We need a drive-by-wire research chassis that makes its own electricity from hydrogen. Our group will run its self-driving code on it and teach the fuel cell course with it, so the 3 kW fuel cell system has to stand where students can see it, with a computer table on the deck. We'll build about ten a year for ourselves and partner labs. It takes steering, speed and brake commands over CAN and runs on 48 V. It should carry 150 kg of our equipment, reach 18 km/h on campus paths, climb a 1 in 12 ramp loaded, stay parked on 10°, ride over 15 mm ledges and turn round inside a 7.5 m circle.

It must pass a 1.25 m door, even with its wheels turned, and fit a lift 2.1 m deep. Keep it under 1.3 m high and 330 kg without our equipment. We fill at 35 MPa through an ISO 17268 nozzle, and the hose breaks away at 670 N. One filling should last two hours at full fuel cell power, in air up to 35 °C. It should also drive for an hour with no gas, and whatever stores that energy must come out without unloading the deck. The table needs at least 500 by 350 mm for a screen, keyboard and small computer, and people will lean on it, so allow 200 N sideways.

Students will stand all round it. Nothing live or spinning within reach of fingers, please. Anyone at either end must be able to stop it, and so must a lost radio link: at rest within 8 m from 18 km/h, without relying on software. A hydrogen leak has to shut the gas off the same way, before the air holds 2%.

---

**What the wheels and frame must bear**

I estimate 280 kg for the vehicle, so 430 kg loaded, or about 1,055 N on each wheel if the load is spread evenly. A 10° slope pulls with 430 × 9.81 × sin 10° = 732 N. A 1 in 12 ramp takes about 350 N, and rolling adds some 63 N. Braking at 0.4 g, with the centre of mass about 570 mm up, adds 400 N to each front wheel.

**Gas above, battery below**

The cylinder could lie low between the axles, but the skirt would trap a leak there. It goes on the open deck with the stack, valves and radiator, where gas rises away and students can see it. The 23 kg battery and the drives take the low bay between the axles. A hatch in each side opens the bay, and the battery slides out on two runners level with the sill.

**A welded frame under a tapped deck**

A frame of bolted profiles would be easy to alter, but every damper and wishbone would hang on slot nuts. I weld it from S235 tube and sheet. Two 40 × 40 × 2 rails bend as if they were held at the axles, 1,190 mm apart. With 1,500 N in the middle and 2 kN of sprung weight spread out, they see 744 N m / 7,340 mm³ = 101 MPa.

The deck is 6 mm 5052 aluminium on six bearers. Midway over the widest gap, 480 mm, the payload spread across the deck bends it about 3 mm. A 3 mm plate would sag eight times as far. Six millimetres also takes M6 threads directly.

**Front wheels that steer without wandering**

A steered beam axle would tie the two wheels together over every ledge, so each front wheel has two equal wishbones, 165 mm long and 156 mm apart. The tie rod's balls are 154 mm apart and it lies level between them. At 32 mm of bump its end draws in only 0.23 mm more than the wishbones do, about 0.13° of steer.

The stub axle is weakest at its 20 mm seat in the upright. The wheel's weight and a 0.4 g side force give 1,055 N × 57.5 mm + 422 N × 228 mm = 157 N m, or 200 MPa. Mild steel would have almost nothing left for a pothole, so it is quenched and tempered 42CrMo4.

Turning both tyres on the spot takes about 79 N m each, at a friction of 0.7 and a mean radius of 107 mm. At full lock that is about 2.1 kN at the rack, or 37 N m at the 18 mm pitch radius of the pinion. The servo and its 25:1 reducer give 15 N m rated and 45 N m peak, so standing turns use peak torque. The pinion has two 6005 bearings of its own, and the reducer carries only torque.

**One motor and one brake for the rear**

Hub motors would save the axle, but holding 10° would then need an 84 N m spring brake in each wheel. Behind a 12:1 gearbox, 14 N m on the motor shaft is enough, and the bought axle has 16. Its 1.5 kW motor gives 52 N m rated and 164 N m peak at the wheels. The ramp needs 413 N × 0.228 m = 94 N m, which is peak duty. At 3,000 rpm the vehicle does 21 km/h.

**Springs between payload and ledge**

All four coil-over dampers are alike. Each 172 N/mm spring acts at about 0.42 of the wheel's travel, which gives 30 to 31 N/mm at the wheel. Of 32 mm of bump the payload uses 12, leaving 20. A fully compressed spring pushes with 21 × 172 = 3.6 kN, 65 mm outside the rail at the rear, which puts 94 MPa in the 40 × 30 × 2 bearer, or about 190 MPa if a hit on the stops doubles it.

**Fuel, heat and the filling hose**

Sixty cells at 75 A use 0.17 kg of hydrogen an hour. The cylinder is sold as 20 litres, but inside a 12 mm wall its size leaves only about 17. At 35 MPa that is 0.41 kg, or 2.4 hours. The stack then sheds up to 3.7 kW of heat into a liquid loop, a radiator and four fans.

High-pressure gas runs in 316 tube of 6 × 1.5 and 10 × 2. The larger sees about 74 MPa at its bore. A loop in the filling line takes up movement. The hose's 670 N acts 130 mm above the deck. The 40 × 6 stay alone would reach about 346 MPa at its foot, close to the yield of S355, so a 4 mm gusset is welded to it.

**Stopping without software**

Both stop buttons, the radio receiver's stop contact and a detector under the deck are wired in series with the main contactor's coil and the gas valves. Opening any one cuts traction power, closes the spring brakes and shuts the gas off. Two more detectors, near the stack and the cylinder valve, shut the gas off by their own contacts. All three open at 1%. The motor brake gives 16 × 12 / 0.228 = 842 N, which alone would stop 430 kg from 18 km/h in 6.4 m, but would take about 11 m down the 1 in 12 ramp. So a spring in the brake actuator closes the front discs too, with 93 N m each. A magnet fed with the contactor's coil holds it back. The steering brake holds the wheels at whatever angle they had. In normal driving four hydraulic discs do the braking, at about 96 N m each for 0.4 g.

**Ten a year**

Sheet parts are laser-cut and bent, tubes sawn and welded, and hubs, cups and pins turned. None of these needs tooling of its own. The end shells do: they are vacuum formed in ABS as one box for both ends and sawn apart, so ten vehicles need ten formings. Wheels, axle, servo, dampers, stack, cylinder, valves and drives are bought.

The table frame is 40 mm aluminium profile, so that it can be changed. A 200 N push puts about 15 N m into each top corner, or 0.6 kN on a bracket's M6 screw.

**Leads, hoses and the order of work**

Leads and brake hoses pass walls and deck through 40 mm grommets and hang slack to the axle and calipers. The exhaust hose takes spent air, water and purged gas under the floor and out past the far skirt.

The frame is welded and coated first. Steering, wishbones and dampers follow, then the rear axle, drives and battery. The fitted deck is bolted down, and stack, cylinder, gas lines, cooling and table frame go on it. Skirt and wheels come next, and the table top and computer last. For service the battery leaves by its hatch, and the converter's cover draws out sideways from under the table.

**Check against the brief**

The model below still lacks the wheel covers asked for here. They hold up its release.

- CAN and 48 V: met; the traction, steering and brake units all take commands over CAN, and the main supply is 48 V.
- Size: met without the wheel covers, still open with them. 1,855 mm long for the 2,100 mm lift and 1,151 high under the limit of 1,300; 1,014 wide, and about 1,120 with the wheels at full lock, for the 1,250 mm door.
- Mass under 330 kg: 280 kg estimated, to be weighed.
- Payload of 150 kg: met for deck and springs, if spread evenly: 101 MPa in rails that yield at 235, and 12 of 32 mm of bump. Little clear deck is left, so it must be packed between the units, and a loading plan has to be drawn up.
- 18 km/h: met, 21 km/h.
- Ramp: met on peak torque, 94 N m of 164; how long the motor bears it is to be tested.
- Parked on 10°: met, 842 N against 732, as long as both rear wheels grip. The differential lets go if one of them slips. So that it can't roll away then, the brake actuator's spring closes the front discs when the stop loop opens or the key is off. A lever behind the far hatch frees them for pushing. At the 330 kg limit the slope pulls with 480 × 9.81 × sin 10° = 818 N, so the spring gives each disc 93 N m to hold it alone. That leaves nothing over, so a vehicle near that limit needs a stronger spring.
- 15 mm ledges: met at walking pace, with 5 mm of bump to spare, though the bump rubbers touch after about 21 mm; at speed, to be tested. From a standstill with both front wheels against one, stiff tyres would need 2,110 N × tan 20.9° = 806 N, and the motor's peak gives 164 / 0.228 = 719 N. Unless a test shows that the tyres' give makes up the difference, the axle needs a lower gear. Hard braking uses another 13 mm, and a ledge then reaches the end stops. The rubber bushes let the rear axle roll only a little, so with one rear wheel on a ledge the body leans by about 1° and the front springs have to give about 7 mm.
- Turning circle: met, about 6.4 m over the body against 7.5.
- Two hours of gas: met by calculation, 2.4 hours before purge losses.
- Cooling at 35 °C: to be tested. The ion filter stands 4 mm from one fan's guard and takes some of its air, so it must move if the coolant runs too hot.
- An hour without gas: 48 V × 50 Ah = 2.4 kWh allows 2.4 kW for an hour, against 1.5 kW at the motor's shaft; to be tested.
- Energy store out without unloading: met, the battery is 416 mm wide and 218 high, and the hatch's opening 498 × 329.
- Filling: the receptacle fits the nozzle; the stay is to be pull-tested at 670 N.
- Table: met, 600 × 400 mm where 500 × 350 is asked. The 200 N push is to be tested.
- Fingers: missed at the road wheels, whose spokes turn in the open. Each wheel needs a fixed cover that clears the tyre at full lock and full bump; how far these widen the vehicle has to be worked out against the 1.25 m door. Elsewhere fan guards and covers are in place, to be checked with a test finger.
- Stop from either end: met, each end shell has a button.
- Stop within 8 m: not shown yet. Braking takes 430 × 5² / (2 × (842 + 818)) = 3.2 m on the level and 430 × 5² / (2 × (842 + 818 − 350)) = 4.1 m down the 1 in 12 ramp, plus the brakes' closing time. If they take half a second to close, the vehicle gains speed meanwhile and needs 7.4 m on the ramp. After a lost link the receiver's own delay comes on top. Together they must stay under 0.58 s, so both times have to be specified and measured. With no payload, such braking would leave only about 280 × 9.81 / 2 − 1,660 × 0.57 / 1.19 = 580 N on the rear axle, too little to grip against 842 N. Its wheels then skid, and whether the vehicle stays straight is to be tested. If it swerves, the motor's brake must close more gently or after the front discs.
- Gas shut off below 2%: the contacts open at 1%; response to a real leak is to be tested.

design.py (build123d, millimetres) builds the pieces and their assembly, and ends with product, the parts list, where each made piece names the folder of its shop programs. Its other words: bodies: what moves as one, the first standing still; joins: how the copies of a body hold; joints: a tree, each at 0 in the pose drawn; stops: copies that meet at the end of a range; loops: pins that close a linkage; couples: gears, screws, belts and cables; rolls: how it runs on the floor; springs: their two ends; cables: drawn only; order: each copy with the way it comes from, and how far; show: about six seconds of the product at work; along: threaded on before the wire is fixed; bends: pressed aside as the other moves; carries: the load of its use; yearly: how many are made in a year; spec: the ratings, loads, sizes and flows of such a product; drives: what moves each axis; tools: tool points with their payload; unit: two parts of one bought reducer or screw. Part 1 of 5:

FILE: design.py
"""Hydrogen fuel cell teaching vehicle: a drive-by-wire chassis with a 3 kW fuel cell system and a computer table on its deck."""
import math
from contextlib import contextmanager
from functools import cache

from build123d import *


# The radiator end (-x) is the front and steers. Of a pair, copy 1 is on the near side (-y).
SIDES = (-1, 1)
CLEAR = {3: 3.4, 4: 4.5, 5: 5.5, 6: 6.6, 8: 9, 10: 11, 12: 13, 16: 17}  # clearance holes
PITCH = {3: 0.5, 4: 0.7, 5: 0.8, 6: 1, 8: 1.25, 10: 1.5, 12: 1.75, 16: 2, 20: 2.5}
CLINCH = {4: (5.4, 7.9, 2), 5: (6.4, 8.7, 2), 6: (8.7, 11, 4)}  # self-clinching nuts: hole, body, height
FINE_PITCH = 1.5  # of the axle nuts
EDGE_BREAK = 0.3  # cut edges that a hand meets are chamfered so far, or tumbled; the pieces are drawn without it

# ---- Wheels: 215/35-12 on 12 x 7 rims, 4 studs on PCD 101.6
AXLE_X, AXLE_Z = 595, 228
FRONT_X = -AXLE_X
CASTER = 20  # the kingpins stand so far ahead of the front wheels, which therefore trail and run straight by themselves
KINGPIN_X = FRONT_X - CASTER
FRONT_FACE_Y, REAR_FACE_Y = 425, 440  # where the wheels seat on their hubs
FRONT_PHASE, REAR_PHASE = 31, 58
TYRE_W, RIM_LIP_R, RIM_SEAT_R, RIM_HALF = 210, 165, 152, 98
WHEEL_OFFSET, WHEEL_PAD, WHEEL_PILOT = 45, 19, 62
STUD_PCD, STUDS, SPOKE_PAIRS, TREAD_BLOCKS = 101.6, 4, 8, 44
STUD_PITCH, STUD_L, STUD_HOLE, STUD_HEAD = 1.25, 50, 12.7, (18, 4, 7)  # press-in studs M12 x 1.25; the head's diameter, height and flat
NUT_SEAT = (14, 22)  # the 60 degree cone of a wheel nut: small and large diameter

# ---- Body
BODY_W, BODY_TOP, SKIRT_Z, SKIN, EDGE_R, SEAM = 1000, 570, 185, 3, 28, 1
SHELL_L, SHELL_PLUMB_Z = 292, 520  # an end shell's length from the axle, at the height where it is as wide as the side panel
SHELL_LEAN = 1.2  # draft of the end shells' walls
SHELL_PROUD = 0.2  # the formed wall is so much thicker than the sheet metal
ARCH_R, ARCH_Z = 275, 215
OPENING_L, OPENING_W, OPENING_R = 1640, 864, 25
RIM_SCREW_Y, RIM_SCREW_X = 458, 846
PANEL_SCREWS_X, SHELL_SCREW_X, SHELL_SCREWS_Y = (-565, -300, 0, 300, 565), 622, (-305, 0, 305)
MARKER_X, MARKER_Z, MARKER_HOLE = 635, 514, 19
LAMP_LEAD_X, DECK_CLIPS_Y, PANEL_CLIPS_X, RAIL_CLIPS_X = 330, (130, 370), (390, 530), (380, 540, 700)  # clips keep the leads off the tyres and the motor
STOP_Z, STOP_HOLE = 470, 22.3  # a stop button in each end
RETURN_W, RETURN_R, RETURN_SCREWS = 65, 4, [(x, 447) for x in (-200, 0, 200)]  # the side panel's lower flange
HATCH_X, HATCH_Z, HATCH_W, HATCH_H, HATCH_R, HATCH_GAP = 27, 364.5, 492, 323, 20, 3
HATCH_SWING = 97
HINGE_X, HINGE_IN, HINGE_ZS, HINGE_T = -245, 22, (260, 470), 8  # concealed gooseneck hinges
NECK_R, NECK_W, NECK_END, NECK_EYE, NECK_FOOT = 35, 15, 75, 22, 70
HINGE_LUG_W, HINGE_LUG_T, HINGE_WASHER = 22, 12, (16, 8.4, 1.6)
HINGE_PIN, HINGE_SHOULDER, HINGE_THREAD, HINGE_THREAD_L = 8, 10, 6, 11  # shoulder screw ISO 7379
LOCK_X, LOCK_Z, LOCK_D, LOCK_FLATS, LOCK_L = 232, 356, 19, 16, 16
LOCK_CAM, CAM_W, CAM_T, CAM_SQUARE = 45, 16, 2, 7
STRIKE_W, STRIKE_H, STRIKE_T, STRIKE_LAP = 40, 40, 12, 8
DECK_Z, DECK_T, DECK_L, DECK_W, DECK_R = BODY_TOP - SKIN, 6, 1712, 940, 12
DECK_SLOTS, DECK_SLOT = [(x, y) for x in (-750, 750) for y in (-305, 305)], (20, 10)  # for lifting hooks
KEY_SWITCH, KEY_NOTCH = (60, 385), (3.2, 12.95)  # in a panel hole of 22.3, whose notch is so wide and ends so far from its middle
KEY_DEPTH, KEY_TABS = 45, (-6, 6)  # its two terminals
CHARGE_SOCKET, CHARGE_THREAD = (140, 385), 24

# ---- Welded frame
TUBE_WALL, TUBE_R, VENT = 2, 3, 4
RAIL, RAIL_L, RAIL_Y = 40, 1680, 145
BEARER_W, BEARER_H, BEARER_L, DECK_BOLT_Y = 40, 30, 906, 441
BEARER_Z = DECK_Z - DECK_T - BEARER_H  # underside
RAIL_Z = BEARER_Z - RAIL
BAY_X, BAY_Y, BAY_TUBE = 240, 400, 30
FLOOR_T, FLOOR_L, FLOOR_W = 3, 522, 920
FLOOR_Z = SKIRT_Z + SKIN + FLOOR_T  # top
SILL_TOP = FLOOR_Z + BAY_TUBE
DRAIN_D, DRAINS = 8, (320, 740)
RUNNER_L, KEEPER_T, KEEPER_HOOK, KEEPER_L, KEEPER_H = 350, 5, 15, 25, 14  # the battery slides out on two runners, level with the sill
SPLASH_LAP, SPLASH_EDGE = 24, (316, 496)  # a guard shuts each corner of the bay, from the post to the edge of the wheel arch
WALL_T, WALL_LAP = 1.5, 15
WALL_HOLE_Y, WALL_HOLE_Z = 75, 440
WALL_HOLES = [(k * WALL_HOLE_Y, WALL_HOLE_Z) for k in (-1, 0, 1)]  # y, z of the grommets in each wall of the bay
GROMMET_HOLE = 40
PIVOT_SPAN, BULKHEAD_T, BULKHEAD_W, BULKHEAD_FOOT, BULKHEAD_R = 140, 5, 320, 128, 15
BULKHEAD_WINDOWS = [(220, 80, 350), (120, 44, 172)]  # width, height, middle
NOSE_Y = 85
NOSE_END = KINGPIN_X + PIVOT_SPAN / 2 + BULKHEAD_T  # rear face of the rear bulkhead
LUG_T, LUG_W, LUG_GAP, LUG_H, EYE_BOLT = 4, 28, 20.2, 20.5, 10
PIVOT_LUG_W, PIVOT_LUG_H = 30, 30

# ---- Suspension
PIVOT_Y, KINGPIN_Y, BALL_RISE = 140, 305, 78
ARM_L = KINGPIN_Y - PIVOT_Y
ARM_T, ARM_ROOT_W, ARM_TIP_W, ARM_WINDOW = 8, 120, 44, (44, 20, 38)
BALL_BEARING = (38, 15, 28.58, 21)  # spherical bearing 16, ISO 12240-1 series K: outside, its width, ball, its width
CUP_D, CUP_H, CUP_MOUTH, CUP_SEAT = 50, 23, 34, BALL_BEARING[0] - 0.016  # N7; the weight presses the bearing against the cup's shoulder
CIRCLIP_GROOVE, CIRCLIP_SLOT, CIRCLIP_T = 40, 1.6, 1.5  # DIN 472, 38 x 1.5
PIVOT_TUBE_D, PIVOT_BORE, PIVOT_D, PIVOT_PLAY, PIVOT_SCREW, PIVOT_TAP = 25, 16, 14, 0.4, 8, 20
BUSH_FLANGE, SHAFT_PLAY = 1, 0.04
SHIM = 1  # every pivot is 2 mm shorter than its welded fork; shims of 0.5 to 1.5 are chosen to fill the rest
PIVOT_SHIM, TRAIL_SHIM = (24, 8.4, SHIM), (24, 12.1, SHIM)
PIVOT_L = PIVOT_SPAN - 2 * SHIM
PIVOT_TUBE_L = PIVOT_L - 2 * BUSH_FLANGE - PIVOT_PLAY
UPRIGHT, UPRIGHT_L, BALL_SCREW, BALL_TAP, STUB_SEAT = 35, 120, 16, 26, 20
BALL_SPACER = (20, 16.2, 7.5)  # outside, bore, length
TIE_SPACER = (14, 10.2, 4)
DAMPER_ARM, DAMPER_L, DAMPER_IN, DAMPER_OUT, DAMPER_SEAT, DAMPER_END = 70, 180, 13.5, 7.2, 35, 112
DAMPER_TOP = BEARER_Z - LUG_H
EYE_D, EYE_W, EYE_BUSH, EYE_SLEEVE = 26, 18, 20, (14, 10.1, 20)  # a rubber bush in each eye; the bolt draws the lugs onto its steel sleeve
SEAT_THREAD, BUMP_RUBBER = 35, (28, 10, 16)  # the seat's bore of 33.4 passes over the eye, which is 31.6 across its corners
SPRING_D, SPRING_WIRE, SPRING_COILS, SPRING_FREE = 60, 10, 4.75, 117.5  # 172 N/mm: of the 32 mm of bump, the rated payload takes 12 and braking at 0.4 g another 13
SPRING_L = DAMPER_L - 2 * DAMPER_SEAT
TRAIL_Y, TRAIL_Z, TRAIL_START, TRAIL_DAMPER = 230, 290, 14, 130
TRAIL_X = BAY_X + BAY_TUBE / 2 + PIVOT_LUG_H
TRAIL_EYE, TRAIL_SLEEVE, TRAIL_BOLT = (48, 40, 50), (20, 12.1, 56), 12  # outside, bore, length; rubber is bonded to the sleeve and pressed into the eye
TRAIL_GAP = TRAIL_SLEEVE[2] + 2 * SHIM
PAD_L, PAD_W, PAD_T, PAD_HOLES = 100, 90, 6, (72, 66)
PAD_Z = TRAIL_Z - RAIL / 2 - PAD_T
BEARERS_X = (-810, FRONT_X, -BAY_X, BAY_X, TRAIL_X + TRAIL_DAMPER, 810)

# ---- Hubs and brakes, with z outward from the face that the wheel seats on
HUB_IN, HUB_OUT, HUB_D, HUB_FLANGE_D, HUB_FLANGE_T, HUB_BORE = -76, 15, 86, 130, 18, 42
BEARING_BORE, BEARING_D, BEARING_W = 25, 47, 12  # 6005
BEARING_SEAT = BEARING_D - 0.016  # N7: the outer rings turn with the front hubs
STUB_COLLAR, STUB_NUT, STUB_BACK_NUT, STUB_TIP, STUB_TAIL, RELIEF = 31, 20, 16, 42, 23, 3
BEARING_SPACER = (STUB_COLLAR, BEARING_BORE + 0.3, HUB_OUT - HUB_IN - 2 * BEARING_W)
UPRIGHT_AT = KINGPIN_Y - FRONT_FACE_Y
REAR_NUT_AT, KEY_W, KEY_TOP = -16, 8, 15.8  # keyway to DIN 6885 for a 25 mm shaft
DISC_D, DISC_T, DISC_BORE, DISC_PCD, DISC_VENTS, DISC_VENT_R, DISC_VENT_D = 190, 4, 56, 72, 12, 58, 14
CALIPER_AT, CALIPER_R, CALIPER_BOLTS, CALIPER_PLATE_T = -106, 84, 48, 8

# ---- Steering
STEER_ARM, STEER_IN, STEER_ARM_T, STEER_ARM_W = 100, 25, 10, 30
RACK_X, RACK_Z, RACK_D, RACK_PLAY, RACK_TRAVEL = KINGPIN_X + STEER_ARM, 268, 20, 0.06, 45
RACK_PITCH_LINE, RACK_GAPS, RACK_THREAD, RACK_TAP = 8, 19, 12, 20
MODULE, PINION_TEETH, PRESSURE_ANGLE, BACKLASH = 2, 18, 20, 0.15
PINION_FACE, PINION_COLLAR, PINION_SPAN, PINION_BORE, PINION_KEY, PINION_KEY_TOP = 22, 30, 29.8, 14, 5, 9.3
PINION_JOURNAL, PINION_L = BEARING_BORE + 0.01, PINION_SPAN + 2 * BEARING_W  # k5: it runs in two bearings 6005 of its own, and the reducer gives only torque
PINION_OFF = RACK_PITCH_LINE + MODULE * PINION_TEETH / 2
HOUSING_BACK, HOUSING_FRONT, HOUSING_W, HOUSING_H = NOSE_END - RACK_X, 61, 110, 60
PINION_SEAT = (HOUSING_H - PINION_SPAN) / 2 + 0.1  # depth of each bearing's seat
RACK_BUSH_D, RACK_BUSH_IN, RACK_BUSH_PRESS, BOOT_SEAT, BOOT_SEAT_L = 25, 25, 0.05, 34, 10  # H7/u6
TOOTH_WAY, TOOTH_WAY_OFF = 19, 1.5  # an eccentric relief in each bush lets the teeth pass free: the rack bears on its round back and sides only
RACK_L = HOUSING_W + 2 * (BOOT_SEAT_L + RACK_TRAVEL)
SERVO_PILOT, SERVO_PILOT_L, SERVO_PCD, SERVO_TAP = 50, 3, 70, 11  # flange of a 60 mm planetary reducer
HOUSING_BOLTS, HOUSING_TAP = [(y, z) for y in (-40, 40) for z in (-21, 21)], 14
INNER_BALL, INNER_STUD, BOOT_L = 16, 89, 116  # an axial joint on each end of the rack: its ball from that end, its stud from the ball
TIE_AF, TIE_L, TIE_END, TIE_TAP = 19, 60, 25, 25  # toe is set by turning the axial joint's stud in the tie rod
ROD_END = (14, 10.5, 28, 19.05, 48, 29)  # M10, ISO 12240-4: ball width, eye width, eye, ball, reach, thread
STEER_ARM_TOP = RACK_Z - ROD_END[0] / 2 - TIE_SPACER[2]

# ---- Rear axle, bought: gears 15:48 and 16:60
COUNTER_AT, MOTOR_AT = (71, 27), (103, 81)  # x, z from the axle
FIRST_STAGE, FINAL_STAGE = (15, 48), (16, 60)
GEAR_Y, CASE_HALF = -90, 48

# ---- In the bay: middle, and length, width and height of each unit
FOOT_T, FOOT_OUT = 4, 9  # mounting ears of the bought units
BAY_UNITS = {
    "Battery": ((0, -200), (380, 300, 190)),
    "Traction controller": ((100, 30), (180, 120, 60)),
    "Steering drive": ((-125, 10), (130, 80, 40)),
    "Auxiliary converter": ((-125, 110), (110, 70, 35)),
    "Main fuse": ((40, 135), (70, 30, 30)),
    "Converter fuse": ((150, 215), (70, 30, 30)),
    "Branch fuses": ((10, 205), (80, 90, 30)),
    "Contactor": ((160, 150), (56, 56, 60)),
    "Brake actuator": ((105, 290), (170, 70, 90)),
    "Radio receiver": ((-30, 345), (50, 30, 16)),
}
BATTERY_TAIL, BATTERY_SCREW, BATTERY_PLUG = 135, 165, (75, -95)  # from its middle: the end of its foot, its two screws behind the hatch, its plug
BOARD_L, BOARD_W, BOARD_T, BOARD_HOLES, STANDOFF_L, STANDOFF_D = 140, 70, 1.6, (130, 60), 10, 4.2
BOARD_R, BOARD_SCREW, VEHICLE_BOARD = 3, 3.2, (-140, 250)
LOOP_SOCKETS = [(55, 14 * k - 21) for k in range(4)]  # in series
SOCKETS = {  # a keyed socket for every lead; each kind has a housing of its own
    "Supply": [(-48, -28)],
    "CAN": [(-33 + 12 * k, -28) for k in range(4)],
    "Sensor": [(16 + 10 * k, -28) for k in range(3)],
    "Output 1": [(-51 + 14 * k, 28) for k in range(2)],
    "Output 2": [(-23 + 9 * k, 28) for k in range(4)],
    "Output 3": [(19, 28)],
    "Output 4": [(34, 28)],
    "Loop head": LOOP_SOCKETS[:1],
    "Stop loop": LOOP_SOCKETS[1:],  # behind the head, in any order
}

# ---- Profile frames: 40 x 40, slot 8
PROFILE, SLOT_W, SLOT_LIP, SLOT_IN, SLOT_DEEP, PROFILE_CORE, PROFILE_R = 40, 8.2, 4.5, 20, 12.25, 6.8, 3
PROFILE_TAP, PROFILE_SINK = 22, 14
TABLE_X, TABLE_FRONT, TABLE_BACK, TABLE_MID, TABLE_POST_L = 280, -405, 290, -103, 315
TABLE_W, TABLE_D, TABLE_T, TABLE_EDGE, TABLE_R = 600, 400, 4, -478, 8
FRAME_TOP = DECK_Z + TABLE_POST_L
TABLE_Z = FRAME_TOP + TABLE_T
SIDE_RAIL_L = TABLE_BACK - TABLE_FRONT - PROFILE
BASE_SCREWS_Y = (-300, 150)
TABLE_SCREWS = [(x, y) for y in (-232, TABLE_MID) for x in (-TABLE_X, TABLE_X)] + [(x, TABLE_MID) for x in (-109, 109)]
BRACKET_HOLE, BRACKET_LEG = 24, 7
COOLER_XS, COOLER_YS, COOLER_POST_L = (-670, -480), (-240, 205), 403
RADIATOR_RAIL_L = COOLER_XS[1] - COOLER_XS[0] - PROFILE
RADIATOR_SCREWS = (18, 352)  # heights above the deck
TIE_BLOCK, TIE_BLOCK_Z = (12, 12, 38), 876  # on the near radiator post

# ---- Radiator and fans
RADIATOR_X, RADIATOR_Y = COOLER_XS[0] + PROFILE / 2, sum(COOLER_YS) / 2  # the face toward the fans
RADIATOR_L = COOLER_YS[1] - COOLER_YS[0] - PROFILE
RADIATOR_TANKS = (3, 35, 338, 400)  # foot, top of the lower tank, foot of the upper tank, top
RADIATOR_IN, RADIATOR_OUT, FILLER_Y = (150, 383), (-192, 18), 0  # y, height
SHROUD_T, SHROUD_DEEP, SHROUD_W, SHROUD_FOOT, SHROUD_TOP, SHROUD_LIP, SHROUD_LIP_W = 2, 42, 384, 32, 344, 26, 300
SHROUD_SCREWS = [(y, z) for y in (-120, 120) for z in (15, 361)]
FAN, FAN_T, FAN_HOLES, FAN_BORE, GUARD_T = 140, 51, 124.5, 135, 3
FANS = [(y, z) for z in (113, 263) for y in (-110, 110)]

# ---- Power unit
CASE_X, CASE_Y, CASE_L, CASE_W, CASE_H, CASE_T, CASE_LIP = -36, -296, 400, 250, 150, 2, 22
CASE_SCREWS_X = (-187, -65, 65, 187)
VENT_X, VENT_Z, VENT_COLS, VENT_ROWS, VENT_PITCH, VENT_SLOT = -146, 60, 11, 4, (6.5, 28), (3.5, 21)
NAMEPLATE, NAMEPLATE_AT, NAMEPLATE_PINS, PIN_D, PIN_HOLE = (58, 100, 1), (157, 62), (48, 90), 2, 1.95  # on top of the cover
CONVERTER_AT, CONVERTER_BOLTS = 25, (230, 190)
CELL_BOARD = (-138, -45)  # in the case
CASE_PLUGS, CASE_PLUG_HOLE = [(36, 100), (95, 100)], 20  # y, z in the right wall
CASE_GROMMET = (70, 95)  # in the left wall
STACK_X, STACK_Y, STACK_L, STACK_W, STACK_FOOT, STACK_PLATE = -130, 10, 340, 200, 20, 25
STACK_COVER_T, STACK_COVER_LAP, STACK_RIDGE, STACK_LEADS = 3, 4, (68, 28), (-40, -56, 798)  # the ridge covers the current tabs; where their leads leave it
LINE_Z = 628  # the low air and coolant lines
AIR_PORTS_Y, WATER_PORT_Y, GAS_PORT = (-55, 0), 70, (20, 765)
STACK_BOLTS = [(STACK_X + x, STACK_Y + s * (STACK_W / 2 + FOOT_OUT)) for x in (STACK_PLATE / 2, STACK_L - STACK_PLATE / 2) for s in SIDES]
SPIGOT_L, WATER_HOSE, AIR_HOSE, HOSE_BACK = 30, (16, 24), (25, 33), 4
BEAD, CLIP_SQUEEZE = 0.8, 0.6  # on the radius: the bead of a hose tail, and what a clip takes of the hose's wall
AIR_X, BLOWER_Y, BLOWER_L, BLOWER_PCD = -378, -345, 80, 66
BLOWER_BRACKET = (98, 78, 108)  # width, foot, height
BLOWER_FEET = [(AIR_X + x, BLOWER_Y - 60) for x in (-38, 38)]
BRACKET_T = 3
HUMIDIFIER_Y, HUMIDIFIER_L, HUMIDIFIER_R, PURGE_Y = -150, 180, 34, -115
HUMIDIFIER_AT = (AIR_X, -110)  # its foot
EXHAUST_Y, EXHAUST_TAIL, RELIEF_INLET = sum(AIR_PORTS_Y) / 2, 12, 14  # the outlet's hose tail starts so far below the top of the deck, and the relief's nipple stands so far above it
TAIL_X, TAIL_Z, TAIL_END, TAIL_CLIPS_Y, P_CLIP_ARM = -150, 168, 506, (180, 350), 28  # the exhaust hose runs under the floor, and ends in the open beyond the far skirt
PUMP_X, PUMP_Y, PUMP_R = -385, 115, 38
SENSOR_TEE = (COOLER_XS[1], 5, LINE_Z)
BLEED_TEE, BLEED_TILT, TEE_HALF = (-473, 150, 930), 15, 27
ION_FILTER = (-515, 152)
DISCONNECT = (-783, -228)

# ---- Hydrogen
TANK_X, TANK_Z, TANK_R, TANK_DOME, TANK_FROM, TANK_TO, TANK_NECK = 564, 697, 115, 85, -335, 80, 130
BANDS_Y, BAND_W, BAND_T, BAND_LEG = (-305, 45), 25, 2, 54
LINER, LINER_SQUEEZE = 4, 0.5  # solid EPDM
SADDLE_R = TANK_R + LINER - LINER_SQUEEZE
SADDLE_W, SADDLE_H, SADDLE_T, SADDLE_BOLTS, SADDLE_TAP = 276, 72, 30, 200, 16
BOND_SCREW = (-115, 10)  # the earthing point for filling, in the face of the far saddle
SLEEVE_D, SLEEVE_L = 13, 30  # the sleeves stand 4 mm clear of the saddle, so that the bands can be drawn up again
BAND_SCREW_X = SADDLE_R + BAND_T + SLEEVE_D / 2
BOSS_D, BOSS_GROOVE, BOSS_Y = 50, 44, 187  # a split block grips a groove in the cylinder's neck: it takes the load along the axis, and keeps the valve still
BOSS_BLOCK_W, BOSS_CAP_H, BOSS_SLIT, BOSS_BOLTS = 84, 32, 1, 62
GAS_Y, GAS_HIGH, VALVE_HALF, VENT_TOP = 250, 790, 38, 60
FERRULES = {6: (14, 15.3), 10: (19, 17.2)}  # twin-ferrule fittings by their tube: the nut across its flats, and how deep the tube goes in
UNION_THREAD, UNION_NUT = 18, 16  # lengths on a bulkhead union M16 x 1.5
LOOP_XS, LOOP_Z = (630, 674), 617  # a loop in the filling tube takes up what the valve and the receptacle move
HIGH_TUBE, LOW_TUBE, HIGH_BEND, LOW_BEND = (6, 1.5), (10, 1), 15, 30  # outside, wall; centre-line radii
STIFF_TUBE = (10, 2)  # carries the regulator
FILLER_X, REGULATOR_X, REGULATOR_HALF, SOLENOID_X, SOLENOID_L = 799, 436, 32, 243, 72
STAY_W, STAY_T, STAY_R, STAY_FOOT, STAY_OVER, STAY_HOLE, STAY_BOLTS = 40, 6, 10, 54, 22, 16.5, (36, 20)
FILLER_FOOT, FILLER_BOLTS, GUSSET, GUSSET_T, HOSE_PULL = 76, (36, 60), (70, 75), 4, 670  # the filler stay bears the pull that parts a filling hose
TETHER_AT = 44  # the dust cap's ring on the receptacle
LEAK_ARM_FROM, LEAK_ARM_TO, LEAK_ARM_W, LEAK_ARM_T, LEAK_ARM_SCREWS, LEAK_SENSOR_X, LEAK_SENSOR_SCREWS = 190, 625, 20, 10, (205, 245), 603, (-7, 7)
DETECTOR_Y, DETECTOR_EARS = 12, 36
LOW_DETECTOR = (-320, 15)  # a second one hangs under the deck, beside the exhaust's joint

# ---- On the table and deck
MONITOR_X, MONITOR_W, MONITOR_H, MONITOR_LEAN, MONITOR_EDGE = 8, 456, 282, 49, (-20, 80)
STAND_Y, STAND_W, STAND_H, STAND_T, STAND_FOOT, STAND_FEET = -155, 72, 44, 4, 36, (40, 20)
STAND_SCREWS = [(-14, 19), (14, 19), (0, 33)]
STAND_WAIST, STAND_WAIST_Z, STAND_WAIST_R = 59, 25, 16
KEYBOARD_AT, KEYBOARD, KEY_PITCH = (-27, -272), (440, 150, 12), 18.6
MOUSE_AT, COMPUTER_AT, COMPUTER = (250, -297), (-163, -105), (164, 110, 46)
COMPUTER_SCREWS = [(COMPUTER_AT[0] + s * (COMPUTER[0] / 2 + 6), -140) for s in SIDES]
PLACARD_AT, PLACARD_W, PLACARD_H, PLACARD_FOOT, PLACARD_LEAN, PLACARD_T, PLACARD_R = (-600, -418), 210, 303, 95, 15, 3, 4
CARD = (204, 292, 0.5)  # an A4 sheet, trimmed
DECK_GROMMETS = [(195, -335), (-185, -95), (-740, -75)]
EXHAUST_HOLE = 30

X, Y, Z = Vector(1, 0, 0), Vector(0, 1, 0), Vector(0, 0, 1)
ON = (Align.CENTER, Align.CENTER, Align.MIN)
UNDER = (Align.CENTER, Align.CENTER, Align.MAX)
CUT = Mode.SUBTRACT


def sin(angle):
    return math.sin(math.radians(angle))


def cos(angle):
    return math.cos(math.radians(angle))


def at(point, z=Z, x=None):
    """A place: its origin, and the ways of its z and x."""
    z = Vector(z).normalized()
    return Location(Plane(Vector(point), x_dir=x if x is not None else (Y if abs(z.X) > 0.9 else X - z * z.X), z_dir=z))


def block(x0, x1, y0, y1, z0, z1, mode=Mode.ADD):
    """Adds or cuts a box between its faces."""
    with Locations(((x0 + x1) / 2, (y0 + y1) / 2, (z0 + z1) / 2)):
        Box(abs(x1 - x0), abs(y1 - y0), abs(z1 - z0), mode=mode)


def pegs(d, length, way, *points, mode=Mode.ADD):
    """Adds cylinders that start at the points."""
    with Locations(*[at(p, way) for p in points]):
        Cylinder(d / 2, length, align=ON, mode=mode)


def bores(d, depth, way, *points):
    """Cuts holes that start at the points."""
    pegs(d, depth, way, *points, mode=CUT)


def outline(points, plane=Plane.XZ):
    """A sketch through corners (u, v), or (u, v, radius) where they are rounded."""
    with BuildSketch(plane) as sketch:
        with BuildLine():
            Polyline(*[p[:2] for p in points], close=True)
        make_face()
        for p in points:
            if len(p) > 2:
                fillet(sketch.vertices().sort_by_distance(p[:2])[0], p[2])
    return sketch.sketch


def strip(points, t, plane):
    """The section of a bent sheet of thickness t that lies to the left of the points; (u, v, inside radius) at each bend."""
    ways = [(Vector(b[:2]) - Vector(a[:2])).normalized() for a, b in zip(points, points[1:])]
    here, there = [], []
    for p, a, b in zip(points, [ways[0], *ways], [*ways, ways[-1]]):
        q = Vector(p[:2]) + Z.cross(a + b) * (t / (1 + a.dot(b)))
        left = a.cross(b).Z > 0
        here.append((*p[:2], *([p[2] + t * left] if len(p) > 2 else [])))
        there.append((q.X, q.Y, *([p[2] + t * (not left)] if len(p) > 2 else [])))
    return outline(here + there[::-1], plane)


def grid(du, dv, u=0, v=0):
    """Four points round (u, v)."""
    return [(u + a * du / 2, v + b * dv / 2) for a in SIDES for b in SIDES]


def circle_of(pcd, count, first=0):
    return [(pcd / 2 * cos(first + k * 360 / count), pcd / 2 * sin(first + k * 360 / count)) for k in range(count)]


def ears(middle, length, way=X):
    """The two screws of a unit with mounting ears."""
    return [(middle[0] + s * way.X * (length / 2 + FOOT_OUT), middle[1] + s * way.Y * (length / 2 + FOOT_OUT)) for s in SIDES]


def swept(points, radius, outside, bore):
    """A tube or hose through the points, with bends of that radius."""
    with BuildPart() as tube:
        with BuildLine() as path:
            FilletPolyline(*points, radius=radius) if len(points) > 2 else Line(*points)
        with BuildSketch(Plane(Vector(points[0]), z_dir=Vector(points[1]) - Vector(points[0]))):
            Circle(outside / 2)
            Circle(bore / 2, mode=CUT)
        sweep(path=path.wire())
    return tube.part


# ======== Standard parts

@cache
def ring(outside, bore, length):
    with BuildPart() as part:
        Cylinder(outside / 2, length, align=ON)
        Hole(bore / 2)
    return part.part


@cache
def screw(kind, d, length):
    """ISO 4762 cap, ISO 7380 button or ISO 10642 countersunk screw."""
    r, tip = d / 2, min(0.6, 0.12 * d)
    if kind == "ISO4762":
        head = {3: 5.5, 4: 7, 5: 8.5, 6: 10, 8: 13, 10: 16, 12: 18, 16: 24}[d] / 2
        top, shape = d, [(r, 0), (head, 0), (head, 0.9 * d), (head - 0.08 * d, d)]
    elif kind == "ISO7380":
        head = {3: 5.7, 4: 7.6, 5: 9.5, 6: 10.5, 8: 14, 10: 17.5}[d] / 2
        top, shape = 0.55 * d, [(r, 0), (head, 0), (head, 0.08 * d), (0.9 * head, 0.22 * d), (0.45 * head, 0.55 * d)]
    else:
        top, shape = 0, [(r, -0.62 * d), (1.12 * d, 0)]
    with BuildPart() as part:
        revolve(outline([(0, -length), (r - tip, -length), (r, tip - length), *shape, (0, top)]), Axis.Z)
        with BuildSketch(Plane.XY.offset(top)):
            RegularPolygon((0.4 if kind == "ISO4762" else 0.3) * d, 6, major_radius=False)
        extrude(amount=-(0.55 if kind == "ISO4762" else 0.33) * d, mode=CUT)
    return part.part


@cache
def nut(kind, d):
    """ISO 10511 lock nut or ISO 4035 thin nut."""
    flats, high, total = {5: (8, 4.7, 6.2), 6: (10, 5.2, 7), 8: (13, 6.8, 9.2), 10: (16, 8.4, 11.4), 12: (18, 10.8, 14.4), 16: (24, 14.8, 19.6), 20: (30, 18, 24)}[d]
    if kind == "ISO4035":
        high = total = d / 2
    with BuildPart() as part:
        with BuildSketch():
            RegularPolygon(flats / 2, 6, major_radius=False)
        extrude(amount=high)
        edge = 0.062 * flats
        revolve(outline([(0, 0), (flats / 2 - 0.01, 0), (0.58 * flats, edge), (0.58 * flats, high - edge), (flats / 2 - 0.01, high), (0, high)]), Axis.Z, mode=Mode.INTERSECT)
        if kind == "ISO10511":
            with Locations((0, 0, high)):
                Cone(0.47 * flats, 0.4 * flats, total - high, align=ON)
        bores(d, total, Z, (0, 0, 0))
    return part.part


@cache
def thin_nut(d, flats, high):
    with BuildPart() as part:
        with BuildSketch():
            RegularPolygon(flats / 2, 6, major_radius=False)
            Circle(d / 2, mode=CUT)
        extrude(amount=high)
    return part.part


@cache
def make_wheel_stud():
    """Its origin is under the head, whose flat lies along the hub's barrel."""
    head, high, flat = STUD_HEAD
    knurl = STUD_HOLE / 2 + 0.03
    with BuildPart() as stud:
        revolve(outline([(0, -high), (head / 2, -high), (head / 2, 0), (knurl, 0), (knurl, 12), (6, 13), (6, STUD_L - 1), (5, STUD_L), (0, STUD_L)]), Axis.Z)
        block(-head, -flat, -head, head, -high, 0, CUT)
    return stud.part


NUT_CONE = (NUT_SEAT[1] - NUT_SEAT[0]) / 2 / math.tan(math.radians(30))
NUT_THREAD = 26


@cache
def make_wheel_nut():
    """Its origin is the wide end of its cone."""
    small, large = (d / 2 for d in NUT_SEAT)
    with BuildPart() as part:
        revolve(outline([(0, -NUT_CONE), (small, -NUT_CONE), (large, 0), (large, 2), (9, 2), (9, 24, 7), (0, 24)]), Axis.Z)
        with BuildSketch():
            RegularPolygon(9.5, 6, major_radius=False)
        extrude(amount=16)
        bores(12, NUT_THREAD, Z, (0, 0, -NUT_CONE))
    return part.part


@cache
def clinch_nut(d):
    shank, body, high = CLINCH[d]
    with BuildPart() as part:
        Cylinder(body / 2, high, align=ON)
        Cylinder(shank / 2, 0.9, align=UNDER)
        Hole(d / 2)
    return part.part


@cache
def make_slot_nut():
    """Hammer nut M6 for slot 8."""
    long, wide, thick, bevel, neck = 19, 7.8, 5, 2.5, 2.2
    with BuildPart() as part:
        extrude(outline([(-long / 2, 0), (-long / 2, bevel - thick), (bevel - long / 2, -thick), (long / 2 - bevel, -thick), (long / 2, bevel - thick), (long / 2, 0)], Plane.YZ), wide / 2, both=True)
        with BuildSketch() as plan:
            Rectangle(wide, long)
            fillet([v for v in plan.vertices() if v.X * v.Y > 0], wide * 0.45)
        extrude(amount=-thick, mode=Mode.INTERSECT)
        Cylinder(wide / 2, neck, align=ON)
        Hole(3)
    return part.part


@cache
def flanged_bush(bore, outside, length, flange, thick):
    with BuildPart() as part:
        low = thick - length
        revolve(outline([(bore / 2, low), (outside / 2 - 0.5, low), (outside / 2, low + 0.8), (outside / 2, 0), (flange / 2, 0), (flange / 2, thick), (bore / 2, thick)]), Axis.Z)
    return part.part


@cache
def make_tie_rod_end():
    _, width, eye, ball, reach, thread = ROD_END
    with BuildPart() as part:
        Cylinder(eye / 2, width, rotation=(90, 0, 0))
        chamfer(part.edges().filter_by(GeomType.CIRCLE), width * 0.1)
        root = -(ball + eye) / 4
        revolve(outline([(0, root), (5.6, root), (5.4, -eye / 2 - 1), (5, thread - reach), (5, 1.5 - reach), (4, -reach), (0, -reach)]), Axis.Z)
        Sphere(ball / 2 + 0.03, rotation=(90, 0, 0), mode=CUT)
    return part.part


@cache
def bored_ball(ball, width, bore):
    """The inner ring of a spherical bearing, with its bore along y."""
    with BuildPart() as part:
        Sphere(ball / 2, rotation=(90, 0, 0))
        Box(2 * ball, width, 2 * ball, mode=Mode.INTERSECT)
        Cylinder(bore / 2, width, rotation=(90, 0, 0), mode=CUT)
    return part.part


@cache
def make_ball_joint():
    outside, width, ball, _ = BALL_BEARING
    with BuildPart() as part:
        Cylinder(outside / 2, width)
        chamfer(part.edges().filter_by(GeomType.CIRCLE), 0.4)
        Sphere(ball / 2 + 0.03, mode=CUT)
    return part.part


@cache
def make_circlip():
    r, wide, gap = CIRCLIP_GROOVE / 2, 3.7, 6
    with BuildPart() as clip:
        with BuildSketch():
            Circle(r)
            with Locations((0, -0.2 * wide)):
                Circle(r - 0.8 * wide, mode=CUT)
            with Locations(*[(s * (gap / 2 + 2), 3.5 - r) for s in SIDES]):  # lugs for the pliers
                Circle(2.6)
                Circle(1.25, mode=CUT)
            Rectangle(gap, 2 * r, align=(Align.CENTER, Align.MAX), mode=CUT)
        extrude(amount=CIRCLIP_T)
    return clip.part


@cache
def grommet(panel):
    r = GROMMET_HOLE / 2
    with BuildPart() as part:
        revolve(outline([(r - 4, 2), (r + 2, 2), (r + 2, 0), (r, 0), (r, -panel), (r + 1.5, -panel), (r, -panel - 2), (r - 4, -panel - 2)]), Axis.Z)
    return part.part


@cache
def hose_clip(hose):
    """Worm-drive clip, DIN 3017, 9 wide, as drawn tight."""
    r = hose / 2 - CLIP_SQUEEZE
    with BuildPart() as part:
        Cylinder(r + 0.8, 9)
        block(r, r + 6, -7, 7, -4, 4)
        pegs(6, 5, Y, (r + 3.5, 7, 0))
        Hole(r)
    return part.part


@cache
def make_p_clip():
    """Round the exhaust hose, with its tab under z = 0."""
    drop = FLOOR_Z - FLOOR_T - TAIL_Z
    with BuildPart() as clip:
        pegs(2 * drop - 1, 15, Y, (0, -7.5, -drop))
        block(0, P_CLIP_ARM + 8, -7.5, 7.5, -2, 0)
        bores(AIR_HOSE[1] - CLIP_SQUEEZE, 15, Y, (0, -7.5, -drop))
        bores(CLEAR[6], 2, -Z, (P_CLIP_ARM, 0, 0))
    return clip.part


CLIP_HIGH = 6  # of the lead above the face that its clip sticks to


@cache
def make_cable_clip():
    with BuildPart() as clip:
        Box(19, 19, 1.5, align=ON)
        block(-5, 5, -5, 5, 0, CLIP_HIGH + 5)
        bores(6.5, 10, X, (-5, 0, CLIP_HIGH))
        block(-5, 5, -1, 1, CLIP_HIGH, CLIP_HIGH + 5, CUT)
    return clip.part


# ======== Body

def shell_form(inset, under=0):
    """Both end shells back to back as they are formed, inset from their outside."""
    lean, high, plumb = math.tan(math.radians(SHELL_LEAN)), BODY_TOP - SKIRT_Z - inset, SHELL_PLUMB_Z - SKIRT_Z
    with BuildPart() as form:
        for z in (-under, high):
            with BuildSketch(Plane.XY.offset(z)):
                out = (plumb - z) * lean - inset
                Rectangle(2 * (SHELL_L + out), BODY_W + 2 * out)
        loft(ruled=True)
        fillet([e for e in form.edges() if e.center().Z > 1], EDGE_R - inset)
    return form.part


def on_shell(way, along, z):
    """A place on the outside of the end shell's wall that faces that way."""
    out = (SHELL_L if way.X else BODY_W / 2) + (SHELL_PLUMB_Z - z) * math.tan(math.radians(SHELL_LEAN))
    return at(way * out + (Y if way.X else X) * along + Z * (z - SKIRT_Z), way * cos(SHELL_LEAN) + Z * sin(SHELL_LEAN)) * Pos(0, 0, SHELL_PROUD)


def arch_sketch(x):
    with BuildSketch(Plane.XZ) as arch:
        with Locations((x, ARCH_Z - SKIRT_Z)):
            Circle(ARCH_R)
            Rectangle(2 * ARCH_R, 2 * ARCH_R, align=(Align.CENTER, Align.MAX))
    return arch.sketch


MARKER_SEATS = [on_shell(Y * s, MARKER_X - AXLE_X, MARKER_Z) for s in SIDES]
STOP_SEAT = on_shell(X, 0, STOP_Z)
SHELL_HOLES = [(SHELL_SCREW_X - AXLE_X, s * RIM_SCREW_Y) for s in SIDES] + [(RIM_SCREW_X - AXLE_X, y) for y in SHELL_SCREWS_Y]
SHELL_PLACES = [Pos(s * AXLE_X, 0, SKIRT_Z) * Rot(0, 0, 90 - 90 * s) for s in SIDES]
PANEL_TURNS = [Rot(0, 0, 90 + 90 * s) for s in SIDES]


@cache
def make_end_shell():
    top = BODY_TOP + SHELL_PROUD - SKIRT_Z
    with BuildPart() as shell:
        add(shell_form(-SHELL_PROUD))
        add(shell_form(SKIN, 5), mode=CUT)
        split(bisect_by=Plane.YZ.offset(SEAM / 2))
        extrude(arch_sketch(0), BODY_W, both=True, mode=CUT)
        with BuildSketch(Plane.XY.offset(top)):
            RectangleRounded(OPENING_L - 2 * AXLE_X, OPENING_W, OPENING_R)
        extrude(amount=-SKIN - 1, mode=CUT)
        bores(CLEAR[8], SKIN + 1, -Z, *[(*p, top) for p in SHELL_HOLES])
        with Locations(*MARKER_SEATS):
            Cylinder(MARKER_HOLE / 2, 4 * SKIN, mode=CUT)
        with Locations(STOP_SEAT):
            Cylinder(STOP_HOLE / 2, 4 * SKIN, mode=CUT)
    return shell.part


@cache
def make_side_panel():
    top = BODY_TOP - SKIRT_Z
    with BuildPart() as panel:
        section = strip([((BODY_W - OPENING_W) / 2, top), (0, top, EDGE_R - SKIN), (0, 0, RETURN_R), (RETURN_W, 0)], SKIN, Plane.YZ)
        extrude(section, AXLE_X - SEAM / 2, both=True)
        for s in SIDES:
            extrude(arch_sketch(s * AXLE_X), 2 * RETURN_W, both=True, mode=CUT)
        with BuildSketch(Plane.XZ):
            with Locations((HATCH_X, HATCH_Z - SKIRT_Z)):
                RectangleRounded(HATCH_W + 2 * HATCH_GAP, HATCH_H + 2 * HATCH_GAP, HATCH_R + HATCH_GAP)
        extrude(amount=-SKIN, mode=CUT)
        bores(CLEAR[8], SKIN, -Z, *[(x, BODY_W / 2 - RIM_SCREW_Y, top) for x in PANEL_SCREWS_X])
        bores(CLEAR[6], SKIN, Z, *[(x, BODY_W / 2 - y, 0) for x, y in RETURN_SCREWS])
    return panel.part


@cache
def make_hatch():
    with BuildPart() as hatch:
        with BuildSketch():
            RectangleRounded(HATCH_W, HATCH_H, HATCH_R)
        extrude(amount=SKIN)
        with BuildSketch():
            with Locations((LOCK_X - HATCH_X, LOCK_Z - HATCH_Z)):  # cam lock cut-out 19.2 x 16.2
                Circle(LOCK_D / 2 + 0.1)
                Rectangle(2 * LOCK_D, LOCK_FLATS + 0.2, mode=Mode.INTERSECT)
        extrude(amount=SKIN, mode=CUT)
    return hatch.part


@cache
def make_gooseneck():
    back = SKIN - HINGE_IN
    with BuildPart() as neck:
        with BuildSketch():
            Circle(NECK_R + NECK_W)
            with Locations((NECK_R, back)):
                Rectangle(NECK_FOOT - NECK_R, NECK_W, align=Align.MIN)
            Circle(NECK_R, mode=CUT)
            Polygon((0, 0), (0, back), (2 * NECK_FOOT, back), (2 * NECK_FOOT * cos(NECK_END), 2 * NECK_FOOT * sin(NECK_END)), align=None, mode=Mode.INTERSECT)
            with Locations(Rot(0, 0, NECK_END)):
                Rectangle(NECK_R + NECK_W, NECK_W, align=(Align.MIN, Align.MIN))
            Circle(NECK_EYE / 2)
            Circle(HINGE_PIN / 2 + 0.15, mode=CUT)
        extrude(amount=HINGE_T)
    return neck.part


def lug(width, height, thick, hole):
    """A plate that stands on its edge y = 0, round about its hole."""
    with BuildPart() as plate:
        with BuildSketch():
            Rectangle(width, height, align=(Align.CENTER, Align.MIN))
            with Locations((0, height)):
                Circle(width / 2)
                Circle(hole / 2, mode=CUT)
        extrude(amount=thick)
    return plate.part


@cache
def make_hinge_lug():
    return lug(HINGE_LUG_W, HINGE_IN - SKIN, HINGE_LUG_T, HINGE_THREAD)


@cache
def make_strike():
    with BuildPart() as strike:
        Box(STRIKE_W, STRIKE_T, STRIKE_H, align=(Align.MIN, Align.MIN, Align.CENTER))
    return strike.part


@cache
def make_rim_screw():
    """ISO 7380-2 M6 x 10. Its flange covers a wide hole, so that panels and shells can be set to an even seam."""
    with BuildPart() as part:
        add(screw("ISO7380", 6, 10))
        Cylinder(13.6 / 2, 1.2, align=ON)
    return part.part


@cache
def make_hinge_screw():
    with BuildPart() as part:
        Cylinder(HINGE_THREAD / 2, HINGE_THREAD_L, align=UNDER)
        Cylinder(HINGE_PIN / 2, HINGE_SHOULDER, align=ON)
        pegs(13, 5.5, Z, (0, 0, HINGE_SHOULDER))
        with BuildSketch(Plane.XY.offset(HINGE_SHOULDER + 5.5)):
            RegularPolygon(2, 6, major_radius=False)
        extrude(amount=-3.3, mode=CUT)
    return part.part


CAM_AT = -LOCK_L - 0.1  # the cam passes a millimetre behind the strike


@cache
def make_lock_barrel():
    with BuildPart() as barrel:
        Cylinder(LOCK_D / 2, LOCK_L, align=UNDER)
        Box(LOCK_D, LOCK_FLATS, 2 * LOCK_L, mode=Mode.INTERSECT)
        Cylinder(11.5, 2.5, align=ON)
        chamfer(barrel.edges().group_by(Axis.Z)[-1], 1)
        Hole(6.55)
    return barrel.part


@cache
def make_lock_plug():
    with BuildPart() as plug:
        pegs(13, LOCK_L + 2.6, -Z, (0, 0, 2.5))
        block(-3.9, 3.9, -1.1, 1.1, -7, 3, CUT)  # keyway
        with Locations((0, 0, CAM_AT)):
            Box(CAM_SQUARE, CAM_SQUARE, CAM_T - 0.2, align=UNDER)
        bores(5, 8, Z, (0, 0, CAM_AT - CAM_T))
    return plug.part


@cache
def make_lock_cam():
    with BuildPart() as cam:
        with BuildSketch():
            half = CAM_W / 2
            add(outline([(0, -half), (LOCK_CAM, -half, 3), (LOCK_CAM, half, 3), (0, half)], Plane.XY))
            Circle(half)
            Rectangle(CAM_SQUARE + 0.1, CAM_SQUARE + 0.1, mode=CUT)
        extrude(amount=CAM_T)
    return cam.part


@cache
def make_marker_body():
    with BuildPart() as body:
        revolve(outline([(0, -20), (9, -20), (9, 0), (13, 0), (13, 2), (11, 4), (8.5, 4), (8.5, 1), (0, 1)]), Axis.Z)
    return body.part


@cache
def make_marker_lens():
    with BuildPart() as lens:
        revolve(outline([(0, 1), (8.5, 1), (8.5, 6.5, 4), (0, 6.5)]), Axis.Z)
    return lens.part


@cache
def make_stop_body():
    with BuildPart() as body:
        revolve(outline([(0, -45), (9, -45), (9, -14), (11, -14), (11, 0), (14.75, 0), (14.75, 11), (0, 11)]), Axis.Z)
        block(-7, 7, -7, 7, -47, -18)  # contact block
    return body.part


@cache
def make_stop_head():
    with BuildPart() as head:
        revolve(outline([(0, 11), (9, 11), (9, 20), (20, 22), (20, 39, 9), (0, 39)]), Axis.Z)
    return head.part


@cache
def make_key_switch():
    with BuildPart() as head:
        revolve(outline([(0, 8 - KEY_DEPTH), (10, 8 - KEY_DEPTH), (10, -16), (11, -16), (11, 0), (15, 0), (15, 7.5), (13.5, 9), (9.5, 9), (9.5, 2), (0, 2)]), Axis.Z)
        block(-1.5, 1.5, 10.3, 12.7, -1.6, 0)  # lug for the hole's notch
        with Locations(*[(0, y, -KEY_DEPTH) for y in KEY_TABS]):
            Box(6.3, 0.8, 8, align=ON)
    return head.part


@cache
def make_key():
    with BuildPart() as key:
        pegs(19, 8.5, Z, (0, 0, 2))
        block(-1, 1, -4, 4, 9, 30)
        with BuildSketch(Plane.YZ):
            with Locations((0, 32)):
                RectangleRounded(24, 20, 7)
        extrude(amount=1, both=True)
    return key.part


@cache
def make_charge_socket():
    r = CHARGE_THREAD / 2
    with BuildPart() as socket:
        revolve(outline([(0, -30), (r - 2, -30), (r - 2, -18), (r, -18), (r, 0), (r + 4, 0), (r + 4, 3), (r + 2, 3), (r + 2, 18, 3), (0, 18)]), Axis.Z)  # with its cap on
    return socket.part


STAYS = {"Filler stay": (FILLER_X, TANK_Z), "Solenoid stay": (SOLENOID_X + STAY_T, GAS_HIGH)}  # outer face, height of the hole
STAY_FEET = [(STAYS["Solenoid stay"][0] - STAY_BOLTS[0], GAS_Y + s * STAY_BOLTS[1] / 2) for s in SIDES]
FILLER_FEET = [(FILLER_X - x, GAS_Y) for x in FILLER_BOLTS]
LOW_DETECTOR_FEET = ears(LOW_DETECTOR, 2 * (DETECTOR_EARS - FOOT_OUT), Y)
CONVERTER_FEET = grid(*CONVERTER_BOLTS, CASE_X + CONVERTER_AT, CASE_Y)
HUMIDIFIER_FEET = ears(HUMIDIFIER_AT, 2 * HUMIDIFIER_R)
PUMP_FEET = ears((PUMP_X + 55, PUMP_Y), 64, Y)
ION_FEET = ears(ION_FILTER, 44, Y)
DISCONNECT_FEET = ears(DISCONNECT, 70, Y)
COOLER_BRACKETS = [at(Vector(x, y, DECK_Z) + way * PROFILE / 2, Z, way) for s, y in zip(SIDES, COOLER_YS) for x, way in zip(COOLER_XS, (X, Y * s))]
COOLER_FEET = [tuple((place * Pos(BRACKET_HOLE, 0)).position)[:2] for place in COOLER_BRACKETS]
BASE_FEET = [(s * TABLE_X, y) for s in SIDES for y in BASE_SCREWS_Y]
RIM_SCREWS = [(turn * Pos(x, -RIM_SCREW_Y, BODY_TOP)).position for turn in PANEL_TURNS for x in PANEL_SCREWS_X]
RIM_SCREWS += [(place * Pos(*p, BODY_TOP + SHELL_PROUD - SKIRT_Z)).position for place in SHELL_PLACES for p in SHELL_HOLES]
DECK_TAPS = {
    6: [(p.X, p.Y) for p in RIM_SCREWS] + COOLER_FEET + STACK_BOLTS + STAY_FEET + LOW_DETECTOR_FEET,
    5: CONVERTER_FEET + HUMIDIFIER_FEET + PUMP_FEET + ION_FEET + DISCONNECT_FEET + BLOWER_FEET,
}
DECK_BOLTS = [(x, s * DECK_BOLT_Y) for x in BEARERS_X for s in SIDES]
SADDLE_FEET = [(TANK_X + s * SADDLE_BOLTS / 2, y) for y in BANDS_Y for s in SIDES] + [(TANK_X + s * BOSS_BOLTS / 2, BOSS_Y) for s in SIDES]
DECK_SINK = 13.5  # for ISO 10642 M6


@cache
def make_deck():
    with BuildPart() as deck:
        with BuildSketch():
            RectangleRounded(DECK_L, DECK_W, DECK_R)
            with Locations(*DECK_SLOTS):
                RectangleRounded(*DECK_SLOT, 3, mode=CUT)
            for d, points in (*DECK_TAPS.items(), (CLEAR[8], SADDLE_FEET + BASE_FEET + FILLER_FEET), (GROMMET_HOLE, DECK_GROMMETS), (EXHAUST_HOLE, [(AIR_X, EXHAUST_Y)]),
                              (STOP_HOLE, [KEY_SWITCH]), (CHARGE_THREAD + 0.5, [CHARGE_SOCKET])):
                with Locations(*points):
                    Circle(d / 2, mode=CUT)
            with Locations(KEY_SWITCH):
                Rectangle(*KEY_NOTCH, align=(Align.CENTER, Align.MIN), mode=CUT)
        extrude(amount=DECK_T)
        with Locations(*[(*p, DECK_T) for p in DECK_BOLTS]):
            CounterSinkHole(CLEAR[6] / 2, DECK_SINK / 2, counter_sink_angle=90)
    return deck.part

# ======== Wheels, bought with their tyres. z runs outward from the middle of the rim

@cache
def make_wheel():
    lip, seat, half = RIM_LIP_R, RIM_SEAT_R, RIM_HALF
    with BuildPart() as wheel:
        with BuildSketch(Plane.XY.offset(60)):  # hairpin spokes
            with PolarLocations(0, SPOKE_PAIRS, 180 / SPOKE_PAIRS):
                add(outline([(55, -11, 10), (150, -34), (150, 34), (55, 11, 10)], Plane.XY))
                add(outline([(60, -6, 5), (151, -27), (151, 27), (60, 6, 5)], Plane.XY), mode=CUT)
                for s in SIDES:  # each spoke swells to a boss near the rim
                    add(outline([(112, s * 21.5), (126, s * 16.5, 5), (137, s * 23), (135, s * 31), (122, s * 32.5, 5)][::s], Plane.XY))
        extrude(amount=half - 60)
        revolve(outline([(0, 60), (66, 60), (100, 74), (150, 76), (150, 88), (130, 93), (50, 82), (0, 82)]), Axis.Z, mode=Mode.INTERSECT)
        revolve(outline([(lip, half), (lip, half - 8), (seat, half - 9), (seat, 66), (138, 55), (138, 15), (149, 0), (149, -62), (seat, -66), (seat, 9 - half), (lip, 8 - half), (lip, -half),
                         (155, -half), (146, 10 - half), (145, -2), (134, 13), (134, 57), (146, 68), (148, half - 8), (153, half)]), Axis.Z)
        with Locations((0, 0, half - 16)):  # a tab on the lip at the end of each spoke
            with PolarLocations(150, 2 * SPOKE_PAIRS, 90 / SPOKE_PAIRS):
                Box(10, 22, 13, align=ON)
        revolve(outline([(WHEEL_PILOT / 2, WHEEL_OFFSET), (66, WHEEL_OFFSET), (72, 60), (68, 70), (WHEEL_PILOT / 2, 76)]), Axis.Z)
        studs = circle_of(STUD_PCD, STUDS)
        bores(29, half, Z, *[(*p, WHEEL_OFFSET + WHEEL_PAD) for p in studs])
        with Locations(*[(*p, WHEEL_OFFSET + WHEEL_PAD) for p in studs]):
            CounterSinkHole(NUT_SEAT[0] / 2, NUT_SEAT[1] / 2, WHEEL_PAD, 60)
    return wheel.part


@cache
def make_tyre():
    lip, seat, bead, half, r = RIM_LIP_R, RIM_SEAT_R, RIM_HALF - 9, TYRE_W / 2, AXLE_Z
    outside = [(seat, bead), (lip + 0.2, bead + 0.9), (lip + 1, half - 5), (190, half, 40), (r - 6, half - 6, 22), (r, 55)]
    inside = [(r - 12, 55), (r - 17, half - 16, 12), (190, half - 7), (lip, bead - 9), (seat, bead - 14)]
    grooves = [p for z in (45, 0, -45) for p in ((r, z + 3), (r - 5, z + 2), (r - 5, z - 2), (r, z - 3))]
    mirrored = lambda side: [(p[0], -p[1], *p[2:]) for p in side[::-1]]
    with BuildPart() as tyre:
        revolve(outline(outside + grooves + mirrored(outside) + mirrored(inside) + inside), Axis.Z)
        for s in SIDES:  # shoulder grooves
            with BuildPart(mode=Mode.PRIVATE) as groove:
                extrude(outline([(r + 2, s * 58), (r - 4, s * 58), (r - 9, s * 84), (r - 18, s * 96), (r - 30, s * half), (r + 2, s * half)]), 1.5, both=True)
            with PolarLocations(0, TREAD_BLOCKS, 2 * s):
                add(groove.part, mode=CUT)
    return tyre.part


@cache
def make_hub_cap():
    r = WHEEL_PILOT / 2
    with BuildPart() as cap:
        revolve(outline([(r, 66), (r, 76), (r + 2, 76), (r + 2, 86, 4), (23, 93), (22, 104, 3), (0, 105), (0, 103), (20, 102), (21, 92), (r - 2, 85), (r - 2, 66)]), Axis.Z)
    return cap.part


# ======== Welded frame

def box_tube(width, height, length, vent=False):
    """Hollow section along x from 0, with a vent hole where welding shuts both ends."""
    with BuildPart() as tube:
        with BuildSketch(Plane.YZ):
            RectangleRounded(width, height, TUBE_R)
            RectangleRounded(width - 2 * TUBE_WALL, height - 2 * TUBE_WALL, TUBE_R - TUBE_WALL, mode=CUT)
        extrude(amount=length)
        if vent:
            bores(VENT, TUBE_WALL, -Z, (length / 2, 0, height / 2))
    return tube.part


POST_L, SILL_L, CROSS_L = BEARER_Z - SILL_TOP, 2 * BAY_X + BAY_TUBE, 2 * BAY_Y - BAY_TUBE
NOSE_L = -SILL_L / 2 - NOSE_END


@cache
def make_main_rail():
    return box_tube(RAIL, RAIL, RAIL_L)


@cache
def make_deck_bearer():
    with BuildPart() as bearer:
        add(box_tube(BEARER_W, BEARER_H, BEARER_L))
        bores(CLEAR[6], TUBE_WALL, -Z, *[(BEARER_L / 2 + s * DECK_BOLT_Y, 0, BEARER_H / 2) for s in SIDES])
    return bearer.part


@cache
def make_bay_post():
    return box_tube(BAY_TUBE, BAY_TUBE, POST_L, vent=True)


@cache
def make_sill():
    return box_tube(BAY_TUBE, BAY_TUBE, SILL_L)


@cache
def make_cross_tube():
    return box_tube(BAY_TUBE, BAY_TUBE, CROSS_L, vent=True)


@cache
def make_nose_rail():
    return box_tube(BAY_TUBE, BAY_TUBE, NOSE_L, vent=True)


@cache
def make_nose_spacer():
    return box_tube(BAY_TUBE, BAY_TUBE, PIVOT_SPAN, vent=True)


RUNNER_X = BAY_UNITS["Battery"][1][0] / 2 + FOOT_OUT
BATTERY_FEET = [(s * RUNNER_X, BAY_UNITS["Battery"][0][1] - BATTERY_SCREW) for s in SIDES]
RUNNER_HOLE = BATTERY_FEET[0][1] + CROSS_L / 2


@cache
def make_battery_runner():
    with BuildPart() as runner:
        add(box_tube(BAY_TUBE, BAY_TUBE, RUNNER_L))
        bores(CLEAR[6], BAY_TUBE, -Z, (RUNNER_HOLE, 0, BAY_TUBE / 2))
    return runner.part


@cache
def make_battery_keeper():
    """A hook that the battery's foot slides under."""
    gap = FOOT_T + 0.5
    with BuildPart() as keeper:
        extrude(outline([(0, 0), (KEEPER_L, 0), (KEEPER_L, KEEPER_H, 5), (-KEEPER_HOOK, KEEPER_H, 2), (-KEEPER_HOOK, gap + 3), (-KEEPER_HOOK / 2, gap), (0, gap)], Plane.XY), KEEPER_T, dir=Z)
    return keeper.part


SPLASH_ROOT, SPLASH_H = (BAY_X + BAY_TUBE / 2, BAY_Y + SPLASH_LAP / 2), BEARER_Z - FLOOR_Z - 2


@cache
def make_splash_guard():
    with BuildPart() as guard:
        extrude(strip([(SPLASH_EDGE[0] - SPLASH_ROOT[0], SPLASH_EDGE[1] - SPLASH_ROOT[1]), (0, 0, WALL_T), (0, -SPLASH_LAP)], WALL_T, Plane.XY), SPLASH_H / 2, both=True)
    return guard.part


TAIL_FEET = [(TAIL_X + P_CLIP_ARM, y) for y in TAIL_CLIPS_Y]
UNIT_FEET = [p for name, (middle, size) in BAY_UNITS.items() if name != "Battery" for p in ears(middle, size[0])]
PANEL_FEET = [(x, s * y) for s in SIDES for x, y in RETURN_SCREWS]
FLOOR_STANDOFFS = grid(*BOARD_HOLES, *VEHICLE_BOARD)
FLOOR_SEATS = {CLINCH[6][0]: BATTERY_FEET + PANEL_FEET + TAIL_FEET, CLINCH[5][0]: UNIT_FEET, STANDOFF_D: FLOOR_STANDOFFS}


@cache
def make_bay_floor():
    with BuildPart() as floor:
        with BuildSketch():
            RectangleRounded(FLOOR_L, FLOOR_W, 6)
            for d, points in (*FLOOR_SEATS.items(), (DRAIN_D, grid(*DRAINS))):
                with Locations(*points):
                    Circle(d / 2, mode=CUT)
        extrude(amount=FLOOR_T)
    return floor.part


@cache
def make_bay_wall():
    with BuildPart() as wall:
        with BuildSketch():
            Rectangle(2 * BAY_Y, POST_L, align=(Align.CENTER, Align.MIN))
            Rectangle(CROSS_L - 10, WALL_LAP, align=(Align.CENTER, Align.MAX))  # laps the cross tube
            with Locations((0, POST_L)):
                for s in SIDES:  # the main rails pass
                    with Locations((s * RAIL_Y, 0)):
                        Rectangle(RAIL + 2, 2 * RAIL + 2, mode=CUT)
            with Locations(*[(y, z - SILL_TOP) for y, z in WALL_HOLES]):
                Circle(GROMMET_HOLE / 2, mode=CUT)
        extrude(amount=WALL_T)
    return wall.part


PIVOTS = [(s * PIVOT_Y, AXLE_Z + level * BALL_RISE) for level in SIDES for s in SIDES]  # lower near, lower far, upper near, upper far
